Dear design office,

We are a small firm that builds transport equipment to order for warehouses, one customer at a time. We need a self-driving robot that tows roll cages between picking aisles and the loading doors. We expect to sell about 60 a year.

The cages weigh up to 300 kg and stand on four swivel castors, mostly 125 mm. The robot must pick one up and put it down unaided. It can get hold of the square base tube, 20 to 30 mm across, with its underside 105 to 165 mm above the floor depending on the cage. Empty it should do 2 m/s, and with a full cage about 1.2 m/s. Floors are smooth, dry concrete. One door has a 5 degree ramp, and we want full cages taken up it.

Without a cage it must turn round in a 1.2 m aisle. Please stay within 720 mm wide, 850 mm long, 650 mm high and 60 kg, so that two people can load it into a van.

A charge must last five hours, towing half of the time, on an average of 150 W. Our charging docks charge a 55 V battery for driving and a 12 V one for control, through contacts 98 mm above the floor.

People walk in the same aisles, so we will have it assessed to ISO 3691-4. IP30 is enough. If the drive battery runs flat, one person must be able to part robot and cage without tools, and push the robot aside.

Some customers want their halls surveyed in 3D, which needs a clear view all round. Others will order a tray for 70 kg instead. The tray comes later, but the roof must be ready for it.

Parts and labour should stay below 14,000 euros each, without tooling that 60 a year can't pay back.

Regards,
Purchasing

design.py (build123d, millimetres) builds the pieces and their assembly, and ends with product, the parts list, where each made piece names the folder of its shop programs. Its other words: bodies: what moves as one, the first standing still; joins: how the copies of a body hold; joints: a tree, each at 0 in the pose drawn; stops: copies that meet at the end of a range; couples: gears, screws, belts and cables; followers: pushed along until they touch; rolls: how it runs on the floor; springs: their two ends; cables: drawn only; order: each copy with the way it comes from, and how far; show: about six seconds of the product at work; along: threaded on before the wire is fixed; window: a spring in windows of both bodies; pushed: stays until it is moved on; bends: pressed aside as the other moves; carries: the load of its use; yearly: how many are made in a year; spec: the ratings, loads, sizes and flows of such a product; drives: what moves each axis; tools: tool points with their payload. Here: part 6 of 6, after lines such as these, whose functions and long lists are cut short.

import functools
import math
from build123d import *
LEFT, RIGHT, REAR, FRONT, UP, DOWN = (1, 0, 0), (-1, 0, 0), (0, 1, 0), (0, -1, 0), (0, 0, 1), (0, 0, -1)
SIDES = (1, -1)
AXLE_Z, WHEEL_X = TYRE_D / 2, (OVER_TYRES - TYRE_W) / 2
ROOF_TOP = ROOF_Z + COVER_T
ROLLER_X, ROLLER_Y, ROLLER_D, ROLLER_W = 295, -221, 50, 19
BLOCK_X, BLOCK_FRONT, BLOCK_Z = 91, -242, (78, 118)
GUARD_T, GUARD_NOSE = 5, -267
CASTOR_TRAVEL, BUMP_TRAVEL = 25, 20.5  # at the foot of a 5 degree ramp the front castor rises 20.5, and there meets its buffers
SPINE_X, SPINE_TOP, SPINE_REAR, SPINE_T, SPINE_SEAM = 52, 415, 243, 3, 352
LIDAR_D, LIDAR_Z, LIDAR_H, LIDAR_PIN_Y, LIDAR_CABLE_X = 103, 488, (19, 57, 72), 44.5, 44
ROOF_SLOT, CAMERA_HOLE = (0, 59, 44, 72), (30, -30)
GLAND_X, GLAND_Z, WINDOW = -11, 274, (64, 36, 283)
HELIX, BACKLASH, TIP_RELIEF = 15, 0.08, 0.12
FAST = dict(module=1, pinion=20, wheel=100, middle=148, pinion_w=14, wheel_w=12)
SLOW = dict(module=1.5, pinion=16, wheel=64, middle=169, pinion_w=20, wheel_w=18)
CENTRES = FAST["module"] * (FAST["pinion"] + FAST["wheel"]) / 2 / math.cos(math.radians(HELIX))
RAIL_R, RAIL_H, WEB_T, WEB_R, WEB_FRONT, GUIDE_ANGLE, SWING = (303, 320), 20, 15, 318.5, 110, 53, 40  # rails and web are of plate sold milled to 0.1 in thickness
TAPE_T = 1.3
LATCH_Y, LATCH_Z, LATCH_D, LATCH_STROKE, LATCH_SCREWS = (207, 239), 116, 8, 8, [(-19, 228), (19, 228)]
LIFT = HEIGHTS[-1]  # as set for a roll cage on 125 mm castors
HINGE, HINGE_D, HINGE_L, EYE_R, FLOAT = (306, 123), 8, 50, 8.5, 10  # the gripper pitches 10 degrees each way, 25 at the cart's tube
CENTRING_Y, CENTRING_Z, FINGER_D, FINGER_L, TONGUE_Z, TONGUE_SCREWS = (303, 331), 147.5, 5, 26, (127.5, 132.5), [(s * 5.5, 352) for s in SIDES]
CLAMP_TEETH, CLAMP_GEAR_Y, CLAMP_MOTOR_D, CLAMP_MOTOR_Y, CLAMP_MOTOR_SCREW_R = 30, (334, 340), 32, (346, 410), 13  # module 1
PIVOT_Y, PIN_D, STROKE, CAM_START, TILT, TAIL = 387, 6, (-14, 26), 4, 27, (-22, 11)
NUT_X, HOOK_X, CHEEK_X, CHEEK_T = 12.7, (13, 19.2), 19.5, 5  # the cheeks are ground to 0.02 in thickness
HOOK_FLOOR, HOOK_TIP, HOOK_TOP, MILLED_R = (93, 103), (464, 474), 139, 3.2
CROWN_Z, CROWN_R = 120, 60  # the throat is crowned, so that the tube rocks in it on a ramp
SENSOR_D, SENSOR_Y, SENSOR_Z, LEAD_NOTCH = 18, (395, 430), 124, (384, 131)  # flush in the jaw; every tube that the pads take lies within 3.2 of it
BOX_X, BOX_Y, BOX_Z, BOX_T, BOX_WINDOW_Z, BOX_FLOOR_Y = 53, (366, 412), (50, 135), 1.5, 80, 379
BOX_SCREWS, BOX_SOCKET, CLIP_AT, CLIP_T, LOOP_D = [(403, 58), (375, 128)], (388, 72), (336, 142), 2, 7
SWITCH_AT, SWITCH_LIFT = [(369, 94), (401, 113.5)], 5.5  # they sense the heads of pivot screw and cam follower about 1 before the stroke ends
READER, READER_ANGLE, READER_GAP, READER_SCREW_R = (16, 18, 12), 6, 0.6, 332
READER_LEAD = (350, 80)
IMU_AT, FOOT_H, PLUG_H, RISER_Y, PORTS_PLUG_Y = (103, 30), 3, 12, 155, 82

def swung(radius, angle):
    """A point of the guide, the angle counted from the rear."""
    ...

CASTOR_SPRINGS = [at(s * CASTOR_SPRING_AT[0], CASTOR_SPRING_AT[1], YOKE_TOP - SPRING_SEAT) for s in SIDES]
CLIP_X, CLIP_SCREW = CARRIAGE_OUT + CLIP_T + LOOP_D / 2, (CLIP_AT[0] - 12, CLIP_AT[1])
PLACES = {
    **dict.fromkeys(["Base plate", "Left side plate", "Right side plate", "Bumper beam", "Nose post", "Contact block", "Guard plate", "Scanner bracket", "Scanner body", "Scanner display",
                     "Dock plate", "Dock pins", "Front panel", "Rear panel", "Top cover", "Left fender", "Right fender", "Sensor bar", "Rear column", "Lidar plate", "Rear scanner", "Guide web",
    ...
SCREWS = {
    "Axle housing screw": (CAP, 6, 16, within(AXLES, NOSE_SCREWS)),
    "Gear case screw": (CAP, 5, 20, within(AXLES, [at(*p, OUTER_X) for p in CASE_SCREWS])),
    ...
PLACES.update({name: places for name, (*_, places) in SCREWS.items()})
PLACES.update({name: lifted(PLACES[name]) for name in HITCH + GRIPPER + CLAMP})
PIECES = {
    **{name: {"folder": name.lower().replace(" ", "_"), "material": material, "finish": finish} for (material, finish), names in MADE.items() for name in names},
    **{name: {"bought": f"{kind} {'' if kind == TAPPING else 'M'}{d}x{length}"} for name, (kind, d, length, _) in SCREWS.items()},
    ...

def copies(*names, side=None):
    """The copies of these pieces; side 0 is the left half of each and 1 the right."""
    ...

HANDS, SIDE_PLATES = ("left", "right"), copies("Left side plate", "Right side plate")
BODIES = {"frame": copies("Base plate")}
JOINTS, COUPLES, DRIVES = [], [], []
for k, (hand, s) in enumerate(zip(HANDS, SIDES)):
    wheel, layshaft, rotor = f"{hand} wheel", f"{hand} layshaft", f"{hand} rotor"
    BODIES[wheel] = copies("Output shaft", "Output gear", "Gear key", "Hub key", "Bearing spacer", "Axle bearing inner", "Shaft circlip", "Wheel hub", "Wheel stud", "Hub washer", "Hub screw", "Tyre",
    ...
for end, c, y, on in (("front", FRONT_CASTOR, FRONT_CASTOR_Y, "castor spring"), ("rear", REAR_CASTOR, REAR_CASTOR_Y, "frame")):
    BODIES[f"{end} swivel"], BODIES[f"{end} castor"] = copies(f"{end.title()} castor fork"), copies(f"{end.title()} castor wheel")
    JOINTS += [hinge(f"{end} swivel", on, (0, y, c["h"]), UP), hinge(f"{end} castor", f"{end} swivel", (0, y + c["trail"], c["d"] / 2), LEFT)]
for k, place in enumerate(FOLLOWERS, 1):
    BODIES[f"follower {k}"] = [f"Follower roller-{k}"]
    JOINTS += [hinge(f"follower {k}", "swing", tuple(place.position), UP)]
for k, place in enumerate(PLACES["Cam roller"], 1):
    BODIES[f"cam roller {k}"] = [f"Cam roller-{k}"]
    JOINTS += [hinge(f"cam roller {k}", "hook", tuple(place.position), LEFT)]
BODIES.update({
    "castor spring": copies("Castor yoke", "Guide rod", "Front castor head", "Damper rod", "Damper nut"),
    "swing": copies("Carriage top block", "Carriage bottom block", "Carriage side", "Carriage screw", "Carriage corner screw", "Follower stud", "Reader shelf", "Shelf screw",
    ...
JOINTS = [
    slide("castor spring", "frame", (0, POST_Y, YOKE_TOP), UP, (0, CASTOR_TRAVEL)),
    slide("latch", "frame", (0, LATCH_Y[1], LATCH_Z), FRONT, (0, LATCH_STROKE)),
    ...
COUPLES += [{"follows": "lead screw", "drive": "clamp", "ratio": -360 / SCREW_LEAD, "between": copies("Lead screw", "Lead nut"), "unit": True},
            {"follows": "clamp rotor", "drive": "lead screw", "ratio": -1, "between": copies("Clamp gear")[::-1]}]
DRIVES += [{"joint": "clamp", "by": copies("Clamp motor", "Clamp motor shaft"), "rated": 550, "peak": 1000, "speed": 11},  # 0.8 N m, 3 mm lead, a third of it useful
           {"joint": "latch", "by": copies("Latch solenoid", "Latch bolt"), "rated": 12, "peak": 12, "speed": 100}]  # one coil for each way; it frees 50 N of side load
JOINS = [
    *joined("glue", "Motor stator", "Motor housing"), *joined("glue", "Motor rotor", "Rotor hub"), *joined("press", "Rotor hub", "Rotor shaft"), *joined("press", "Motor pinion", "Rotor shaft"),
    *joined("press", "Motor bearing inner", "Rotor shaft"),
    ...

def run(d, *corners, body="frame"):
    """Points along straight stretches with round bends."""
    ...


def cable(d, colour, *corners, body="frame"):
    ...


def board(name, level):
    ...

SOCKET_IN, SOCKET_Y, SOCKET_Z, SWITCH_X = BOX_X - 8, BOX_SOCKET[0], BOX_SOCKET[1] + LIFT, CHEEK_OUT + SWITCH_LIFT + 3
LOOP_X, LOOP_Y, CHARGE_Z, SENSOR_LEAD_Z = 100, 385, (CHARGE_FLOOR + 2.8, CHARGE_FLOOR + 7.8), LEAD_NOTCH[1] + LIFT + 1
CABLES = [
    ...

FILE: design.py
    {"d": LOOP_D, "finish": "light grey plastic", "through": [  # 400 of free loop between gland and clip, which are 300 apart at the ends of the swing; the bow under the clip serves all four heights
        *run(LOOP_D, *board("gripper", 333)[::-1], (GLAND_X, RISER_Y, 333), (GLAND_X, RISER_Y, GLAND_Z), (GLAND_X, SPINE_REAR + 24, GLAND_Z)),
        *run(LOOP_D, (GLAND_X, CLIP_AT[0], GLAND_Z), (GLAND_X, LOOP_Y, GLAND_Z), (LOOP_X, LOOP_Y, GLAND_Z), (LOOP_X, CLIP_AT[0], GLAND_Z - 10), (CLIP_X, CLIP_AT[0], GLAND_Z - 40),
             (CLIP_X, CLIP_AT[0], 60), (LOOP_X, 366, 60), body="swing"),
        *run(LOOP_D, (130, SOCKET_Y, SOCKET_Z - 24), (130, SOCKET_Y, SOCKET_Z), (BOX_X + 24, SOCKET_Y, SOCKET_Z), body="pitch")]},
    cable(3, "black", (CLAMP_MOTOR_D / 2 - 1, SOCKET_Y, SOCKET_Z), (SOCKET_IN, SOCKET_Y, SOCKET_Z), body="pitch"),
    *[cable(1.5, "black", (SWITCH_X, y, z + LIFT - 6), (SWITCH_X, y, SOCKET_Z + 3), (SWITCH_X + 3, SOCKET_Y + way * 4, SOCKET_Z + 3), (SOCKET_IN, SOCKET_Y + way * 4, SOCKET_Z + 3), body="pitch")
      for (y, z), way in zip(SWITCH_AT, (-1, 1))],
    cable(1.5, "black", (0, SENSOR_Y[0], SENSOR_Z + LIFT), (0, LEAD_NOTCH[0], SENSOR_Z + LIFT), (8, LEAD_NOTCH[0], SENSOR_LEAD_Z), (36, LEAD_NOTCH[0], SENSOR_LEAD_Z), (36, SOCKET_Y, SOCKET_Z + 5.5), (SOCKET_IN, SOCKET_Y, SOCKET_Z + 5.5), body="pitch"),
    cable(1.5, "grey", (*swung(WEB_R + TAPE_T + READER_GAP + READER[1], -READER_ANGLE), READER_LEAD[1]), (36, *READER_LEAD), (CLIP_X + 7, *READER_LEAD), (CLIP_X + 4, CLIP_AT[0] + 4, 118), body="swing"),
]


# ---------------------------------------------------------------- order of assembly

def put(names, way=None, travel=None, **more):
    step = {"put": copies(names) if isinstance(names, str) and names in PLACES else [names] if isinstance(names, str) else names}
    return {**step, **({"from": way, "travel": travel} if way else {}), **more}


def along(name, side=None, pick=slice(None), travel=None):
    """Puts copies in along their own axes, those of one direction together."""
    ways = {}
    for copy in copies(name, side=side)[pick]:
        place = PLACES[name][int(copy.rpartition("-")[2]) - 1]
        ways.setdefault(tuple(round(v, 4) for v in (place * Pos(*UP)).position - place.position), []).append(copy)
    return [put(names, way, travel or SCREWS[name][2] + 3) for way, names in ways.items()]


def group(name, *steps):
    return {"group": name, "steps": list(steps)}


def helix_lead(stage):
    return math.pi * stage["module"] * stage["pinion"] / math.sin(math.radians(HELIX))


def drive_steps(k):
    hand, out, inward = HANDS[k], (SIDES[k], 0, 0), (-SIDES[k], 0, 0)
    mine, bearing = lambda *names: copies(*names, side=k), lambda name, n: [mine(f"{name} bearing {part}")[n] for part in ("inner", "outer")]
    key = lambda name: along(name, k, travel=10)
    return [
        group(f"{hand} layshaft", put(mine("Layshaft")), *key("Layshaft key"), put(mine("Layshaft gear"), inward, 30), put(bearing("Layshaft", 0), inward, 10)),
        group(f"{hand} axle", put(mine("Output shaft")), put(bearing("Axle", 1), inward, 75), put(mine("Bearing spacer"), inward, 60), put(bearing("Axle", 0), inward, 45)),
        group(f"{hand} rotor", put(mine("Rotor shaft")), put(mine("Rotor hub"), inward, 100), put(mine("Motor rotor"), inward, 100), put(bearing("Motor", 0), inward, 65), put(bearing("Motor", 1), out, 30),
              *key("Brake key"), *key("Pinion key"), put(mine("Motor pinion"), out, 20)),
        group(f"{hand} motor", put(mine("Motor housing")), put(mine("Motor stator", "Motor windings", "Motor leads"), out, 45), put(f"@{hand} rotor", out, 110), put(mine("Brake body", "Brake plate", "Brake leads", "Brake disc"), inward, 55),
              put(mine("Encoder plate"), inward, 20), *along("Brake screw", k), put(mine("Encoder case", "Encoder disc"), inward, 20), *along("Encoder screw", k), *along("Encoder set screw", k, travel=20)),
        group(f"{hand} hub", put(mine("Wheel hub")), *along("Wheel stud", k)),
        group(f"{hand} side", put([SIDE_PLATES[k]]), put(mine("Base dowel"), DOWN, 10), put(mine("Case dowel"), inward, 20), put(bearing("Layshaft", 1), inward, 10), put(mine("Axle housing"), out, 15), *along("Axle housing screw", k),
              put(f"@{hand} axle", out, 85), put(mine("Bore circlip"), out, 40),
              put(mine("Shaft seal"), out, 40), *key("Hub key"), put(f"@{hand} hub", out, 30), put(mine("Hub washer"), out, 15), *along("Hub screw", k),
              put(mine("Gear key"), path=[tuple(5 * v for v in key("Gear key")[0]["from"]), (-30 * SIDES[k], 0, 0)]), put(mine("Output gear"), inward, 35), put(mine("Shaft circlip"), inward, 10),
              put(f"@{hand} layshaft", inward, 40, lead=-helix_lead(SLOW), at=(0, 0, AXLE_Z + CENTRES)), put(mine("Case gasket"), inward, 60), put(mine("Gear case"), inward, 55),
              *along("Gear case screw", k), put(f"@{hand} motor", inward, 35, lead=helix_lead(FAST), at=(0, 0, AXLE_Z)), *along("Motor screw", k)),
    ]


def wheel_steps(k):
    hand, out, mine = HANDS[k], (SIDES[k], 0, 0), lambda *names: copies(*names, side=k)
    return [
        group(f"{hand} fender", put(f"{hand.title()} fender"), put(mine("Light bar"), REAR, 12)),
        put(f"@{hand} fender", out, 130), *along("Fender screw", k),
        group(f"{hand} face", put(mine("Wheel face")), put(mine("Wheel inset"), out, 30), *along("Inset screw", k)),
        group(f"{hand} wheel", put(mine("Tyre")), put(mine("Rim half")[:1], (-SIDES[k], 0, 0), 50), put(mine("Rim half")[1:], out, 50), *along("Rim bolt", k), *along("Rim nut", k, travel=15),
              put(f"@{hand} face", out, 45), *along("Face screw", k)),
        put(f"@{hand} wheel", out, 70), put(mine("Hub flange"), out, 40), put(mine("Wheel nut"), out, 30),
        put(mine("Bumper plate")[:1], FRONT, 80), put(mine("Bumper plate")[1:], FRONT, 80), *along("Bumper screw", k), put(mine("Bumper strip"), FRONT, 40), *along("Strip screw", k),
        put(mine("Roller hub", "Roller wheel"), FRONT, 60), *along("Roller bolt", k), put(mine("Roller nut"), DOWN, 15),
    ]


def bar_steps(first, last, way, travel):
    return [put(copies("Cross bar")[first:last], way, travel), *along("Bar screw", pick=slice(2 * first, 2 * last))]


def followers(side, way):
    return [put([stud, roller], way, 15) for stud, roller in zip(copies("Follower stud", side=side), copies("Follower roller", side=side))]


ORDER = [
    *drive_steps(0), *drive_steps(1),
    group("guide", put("Guide web"), put("Web dowel", UP, 25), put("Rail dowel", UP, 40), put("Guide rail-1", UP, 25), put("Guide rail-2", DOWN, 25), *along("Rail screw"), put("Magnetic tape", REAR, 20)),
    put("Base plate"), put("@guide", path=[(0, 0, -8), (0, 60, 0)]), *along("Web screw"),
    put("Pack runner", UP, 10), *along("Runner screw"), *along("Pack stop screw"), put("@left side", UP, 100), put("@right side", UP, 100), *along("Base screw"),
    put("Bumper beam", FRONT, 60), *along("Beam screw"), *bar_steps(0, 1, FRONT, 30), *bar_steps(1, 2, REAR, 30), put("Deck mount", UP, 15),
    group("deck", put("Deck"), put("Clinch nut", DOWN, 5), put("Board standoff", DOWN, 15), put(copies("Front slot edging", "Rear slot edging"), UP, 8),
          put(copies("Servo drive", "Safety relay", "Contactor", "Converter", "Precharge unit", "Brake controller"), DOWN, 10), *along("Unit screw"), put(copies("Computer", "Inertial unit", "Braking resistor", "Control board"), UP, 20),
          *along("Computer screw", travel=60), *along("Board screw")),
    put("@deck", UP, 200), *along("Deck screw"),  # the leads under the deck are plugged in on the bench; their other ends now, while front and rear are open
    group("control strap", put("Battery strap-3"), put("Battery pad-3", DOWN, 50)), group("control pack", put("Control battery"), put("@control strap", UP, 60)),
    *[group(f"drive strap {k}", put(f"Battery strap-{k}"), put(f"Battery pad-{k}", DOWN, 50)) for k in (1, 2)],
    group("drive pack", put("Drive battery"), put("@drive strap 1", UP, 60), put("@drive strap 2", UP, 60)),
    put("@control pack", FRONT, 330), put("@drive pack", FRONT, 240), put("Thumb screw", path=[(0, 0, 14), (0, -70, 0)]),
    *bar_steps(2, 3, REAR, 30), *bar_steps(3, 4, FRONT, 30), *bar_steps(4, 5, REAR, 30), *bar_steps(5, 7, UP, 30),
    *[group(f"{end} lower cover", put(f"Lower cover-{k + 1}"), *along("Grommet", pick=slice(k, k + 1), travel=8)) for k, end in enumerate(("front", "rear"))],
    put("@rear lower cover", path=[(0, 35, 0), (0, 0, 120)]), *along("Lower cover screw", 1, travel=60),
    put("Castor bridge", UP, 30), *along("Bridge screw"), put(copies("Rear castor head", "Rear castor fork", "Rear castor wheel"), DOWN, 50), put("Castor nut", UP, 16),
    put(copies("Latch solenoid", "Latch bolt"), UP, 20), *along("Latch screw"),
    put("@front lower cover", FRONT, 50), *along("Lower cover screw", 0, travel=60),
    group("post", put("Nose post"), put(copies("Rod bush")[:2], DOWN, 20), put(copies("Rod bush")[2:], UP, 20), put(copies("Damper body", "Damper rod"), UP, 120)),
    group("nose", put("Contact block"), put("Castor buffer", DOWN, 40), put("Guard plate", UP, 20), *along("Guard screw"), put("@post", REAR, 20), *along("Block screw"),
          put("Castor spring", DOWN, 55), put("Castor yoke", DOWN, 30), put("Guide rod", UP, 120), put("Damper nut", DOWN, 8),
          put(copies("Front castor head", "Front castor fork", "Front castor wheel"), DOWN, 20)),
    group("front panel", put("Front panel"), put("Scanner grommet", FRONT, 8), put("Buzzer", REAR, 10)),
    put("@front panel", FRONT, 40), put("Tie plate", DOWN, 10), *along("Tie screw"), put("@nose", FRONT, 40), *along("Post screw"),
    put(copies("Dock plate", "Dock pins"), FRONT, 10), *along("Dock screw"),  # the charging leads come through the block, and plug on to its back
    group("scanner", put("Scanner bracket"), put(copies("Scanner body", "Scanner display", "Scanner window"), DOWN, 50), *along("Scanner screw")),
    put("@scanner", FRONT, 100), *along("Bracket screw"),
    group("column", put("Rear column"), *along("Column insert", travel=10), put("Rear scanner", FRONT, 70), *along("Rear scanner screw"), put("Cable gland", REAR, 12), put("Gland nut-1", FRONT, 8),
          put("Camera-2", UP, 45), *along("Rear camera screw")),
    group("rear panel", put("Rear panel"), put("Window edging", REAR, 8), put("@column", REAR, 20), *along("Column screw"), put(copies("Fan frame", "Fan rotor"), FRONT, 10), *along("Fan screw"),
          put("Service ports", FRONT, 10), *along("Ports screw"), put(copies("Reset button", "Key switch"), REAR, 50), put(copies("Button nut")[2:4], FRONT, 45), put("Main switch", FRONT, 30), put("Button nut-5", REAR, 26)),
    put("@rear panel", REAR, 100), *along("Rear panel screw"),
    group("top cover", put("Top cover"), put("Grommet-3", UP, 8)), put("@top cover", UP, 130), *along("Lip screw"),
    group("lidar", put("Lidar plate"), put(copies("Lidar pin", "Diamond pin"), UP, 10), put("Lidar post", DOWN, 10), *along("Lidar plate screw"), put(copies("Lidar base", "Lidar window", "Lidar cap"), UP, 10), *along("Lidar screw")),
    group("sensor bar", put("Sensor bar"), put("Camera-1", DOWN, 70), *along("Front camera screw"), put(copies("Stop button body", "Stop button head"), UP, 60), put("Power button", UP, 50), put(copies("Button nut")[:2], DOWN, 60),
          put("Aerial", UP, 15), put("Aerial nut", DOWN, 15), put(copies("Beacon base", "Beacon lens"), UP, 20), *along("Beacon screw"), put("@lidar", UP, 70), *along("Lidar post screw")),
    put("@sensor bar", UP, 70), *along("Tray screw"), *along("Seam screw"),  # its leads stand 200 out of the roof, and are plugged in at the bar's units first
    *[group(f"{hand} cheek", put(f"Cam cheek-{k + 1}"), *along("Hinge bush", k, travel=8)) for k, hand in enumerate(HANDS)],
    group("tongue", put("Spring tongue"), put("Spring finger", UP, 10)),
    group("box", put("Gripper box"), put("Box socket", LEFT, 12), put("Socket nut", RIGHT, 8)),
    group("jaw", put("Jaw"), put("Jaw pad", REAR, 5), put("Cart sensor", REAR, 38)),
    group("clamp", put("Bulkhead"), put("Screw bush", REAR, 10), put(copies("Lead screw", "Lead nut"), REAR, 45), put(copies("Thrust bearing seat", "Thrust bearing washer"), FRONT, 25),
          put(copies("Clamp motor", "Clamp motor shaft"), REAR, 35), *along("Clamp motor screw"), *along("Clamp key", travel=4), put("Clamp gear-1", FRONT, 20), put("Clamp gear-2", FRONT, 20),
          put("Gear nut", FRONT, 10), put("Hook", UP, 50), put("@left cheek", LEFT, 30), put("@right cheek", RIGHT, 30), *along("Cheek screw"), *along("Pivot screw", travel=20),
          *[put(copies("Cam stud", "Cam roller", side=k), (s, 0, 0), 15) for k, s in enumerate(SIDES)], put("Switch spacer", LEFT, 10), put("Limit switch", LEFT, 10), *along("Switch screw"),
          *along("Box standoff", travel=8), put("@tongue", UP, 10), *along("Tongue screw"),
          put("Hitch block", UP, 45), put("Hinge pin", LEFT, 55), put("Centring spring", UP, 20), put("Hitch cover", UP, 5), *along("Hitch cover screw"),
          put("@box", REAR, 120), *along("Box screw"), put("@jaw", path=[(0, 3, 0), (0, 0, 40)]), *along("Jaw screw")),
    group("top block", put("Carriage top block"), *followers(0, DOWN)),
    group("bottom block", put("Carriage bottom block"), *followers(1, UP)),
    group("reader", put("Carriage side-1"), put("Reader grommet", LEFT, 8), put("Reader shelf", RIGHT, 10), *along("Shelf screw"), put("Tape reader", UP, 10), *along("Reader screw"),
          put("Cable clip", LEFT, 10), *along("Clip screw"), put("Hitch stub-1", RIGHT, 5), *along("Stub screw", 0)),
    group("right carriage side", put("Carriage side-2"), put("Hitch stub-2", LEFT, 5), *along("Stub screw", 1)),
    put("@top block", UP, 60), put("@bottom block", DOWN, 45), put("@reader", LEFT, 30), put("@right carriage side", RIGHT, 20),
    *along("Carriage screw"), *along("Carriage corner screw"), put("@clamp", REAR, 100), put("Hitch pin", RIGHT, 110), put("Hitch cotter", UP, 22), put("Swing buffer", UP, 15), *along("Buffer screw"),
    *wheel_steps(0), *wheel_steps(1),
]

product = {
    "name": "Cart-towing mobile robot",
    "yearly": 60,
    "pieces": PIECES,
    "bodies": BODIES,
    "joins": JOINS,
    "joints": JOINTS,
    "couples": COUPLES,
    "drives": DRIVES,
    "followers": [{"joint": "hook", "between": ["Cam roller-1", "Cam cheek-1"], "pushed": True}],
    "stops": [{"joint": "swing", "at": s * SWING, "between": [f"Carriage side-{2 - k}", f"Swing buffer-{k + 1}"]} for k, s in enumerate(SIDES)]
    + [{"joint": "pitch", "at": s * FLOAT, "between": ["Cam cheek-1", "Hitch block-1"]} for s in SIDES]
    + [{"joint": "castor spring", "at": end, "between": [piece, "Nose post-1"]} for end, piece in ((0, "Guide rod-1"), (CASTOR_TRAVEL, "Castor yoke-1"))],
    "bends": [[buffer, "Castor yoke-1"] for buffer in copies("Castor buffer")],
    "springs": [{"copy": copy, "from": ["castor spring", tuple(seat.position)], "to": ["frame", (seat.position.X, seat.position.Y, BLOCK_Z[1])]} for copy, seat in zip(copies("Castor spring"), CASTOR_SPRINGS)]
    + [{"copy": "Centring spring-1", "from": ["swing", (0, CENTRING_Y[0], CENTRING_Z + LIFT)], "to": ["pitch", (0, CENTRING_Y[1], CENTRING_Z + LIFT)], "window": True}],
    "rolls": {"along": FRONT, "wheels": [["left wheel", "Tyre-1"], ["right wheel", "Tyre-2"], ["front castor", "Front castor wheel-1"], ["rear castor", "Rear castor wheel-1"]]},
    "tools": [{"on": "Top cover-1", "at": (0, ROOF_SLOT[1], ROOF_TOP), "payload_kg": 70},
              {"on": "Hook-1", "at": (0, HOOK_TIP[1], HOOK_TOP + LIFT), "payload_kg": 0}],  # the 300 kg cart stands on its own wheels; its pull is under "carries"
    # The hook is sized for 365 N, more than the tyres give: they grip for 130 to 190 N, by the gripper's height and the front castor's share.
    "carries": [{"on": ["Top cover-1"], "newtons": 690}, {"on": ["Hook-1"], "newtons": 365, "way": REAR}],
    "cables": CABLES,
    "order": ORDER,
    "show": [
        {"move": {"clamp": STROKE[1]}, "seconds": 0.8},
        {"move": {"roll": -200}, "seconds": 0.9},
        {"move": {"latch": LATCH_STROKE}, "seconds": 0.2},
        {"move": {"clamp": -7}, "seconds": 1},
        {"move": {"roll": 200, "swing": SWING - 2, "pitch": FLOAT - 2}, "seconds": 1.2},
        {"move": {"roll": 600, "swing": 2 - SWING, "pitch": 2 - FLOAT}, "seconds": 1.4},
        {"move": {"roll": 800, "swing": 0, "pitch": 0}, "seconds": 0.8},
    ],
    "spec": {"size": [2 * ROLLER_X + ROLLER_D, HOOK_TIP[1] - GUARD_NOSE, LIDAR_Z + LIDAR_H[2]], "grams": 48000, "volts": 55, "watts": 150, "ip": 30, "run_hours": 5,
             "loads": [{"on": "Jaw pad-1", "newtons": 760, "way": FRONT}, {"on": "Hook-1", "newtons": 760, "way": REAR, "at": (-HOOK_X[1], HOOK_TIP[0], CROWN_Z + LIFT)}]},  # steering the cart
}
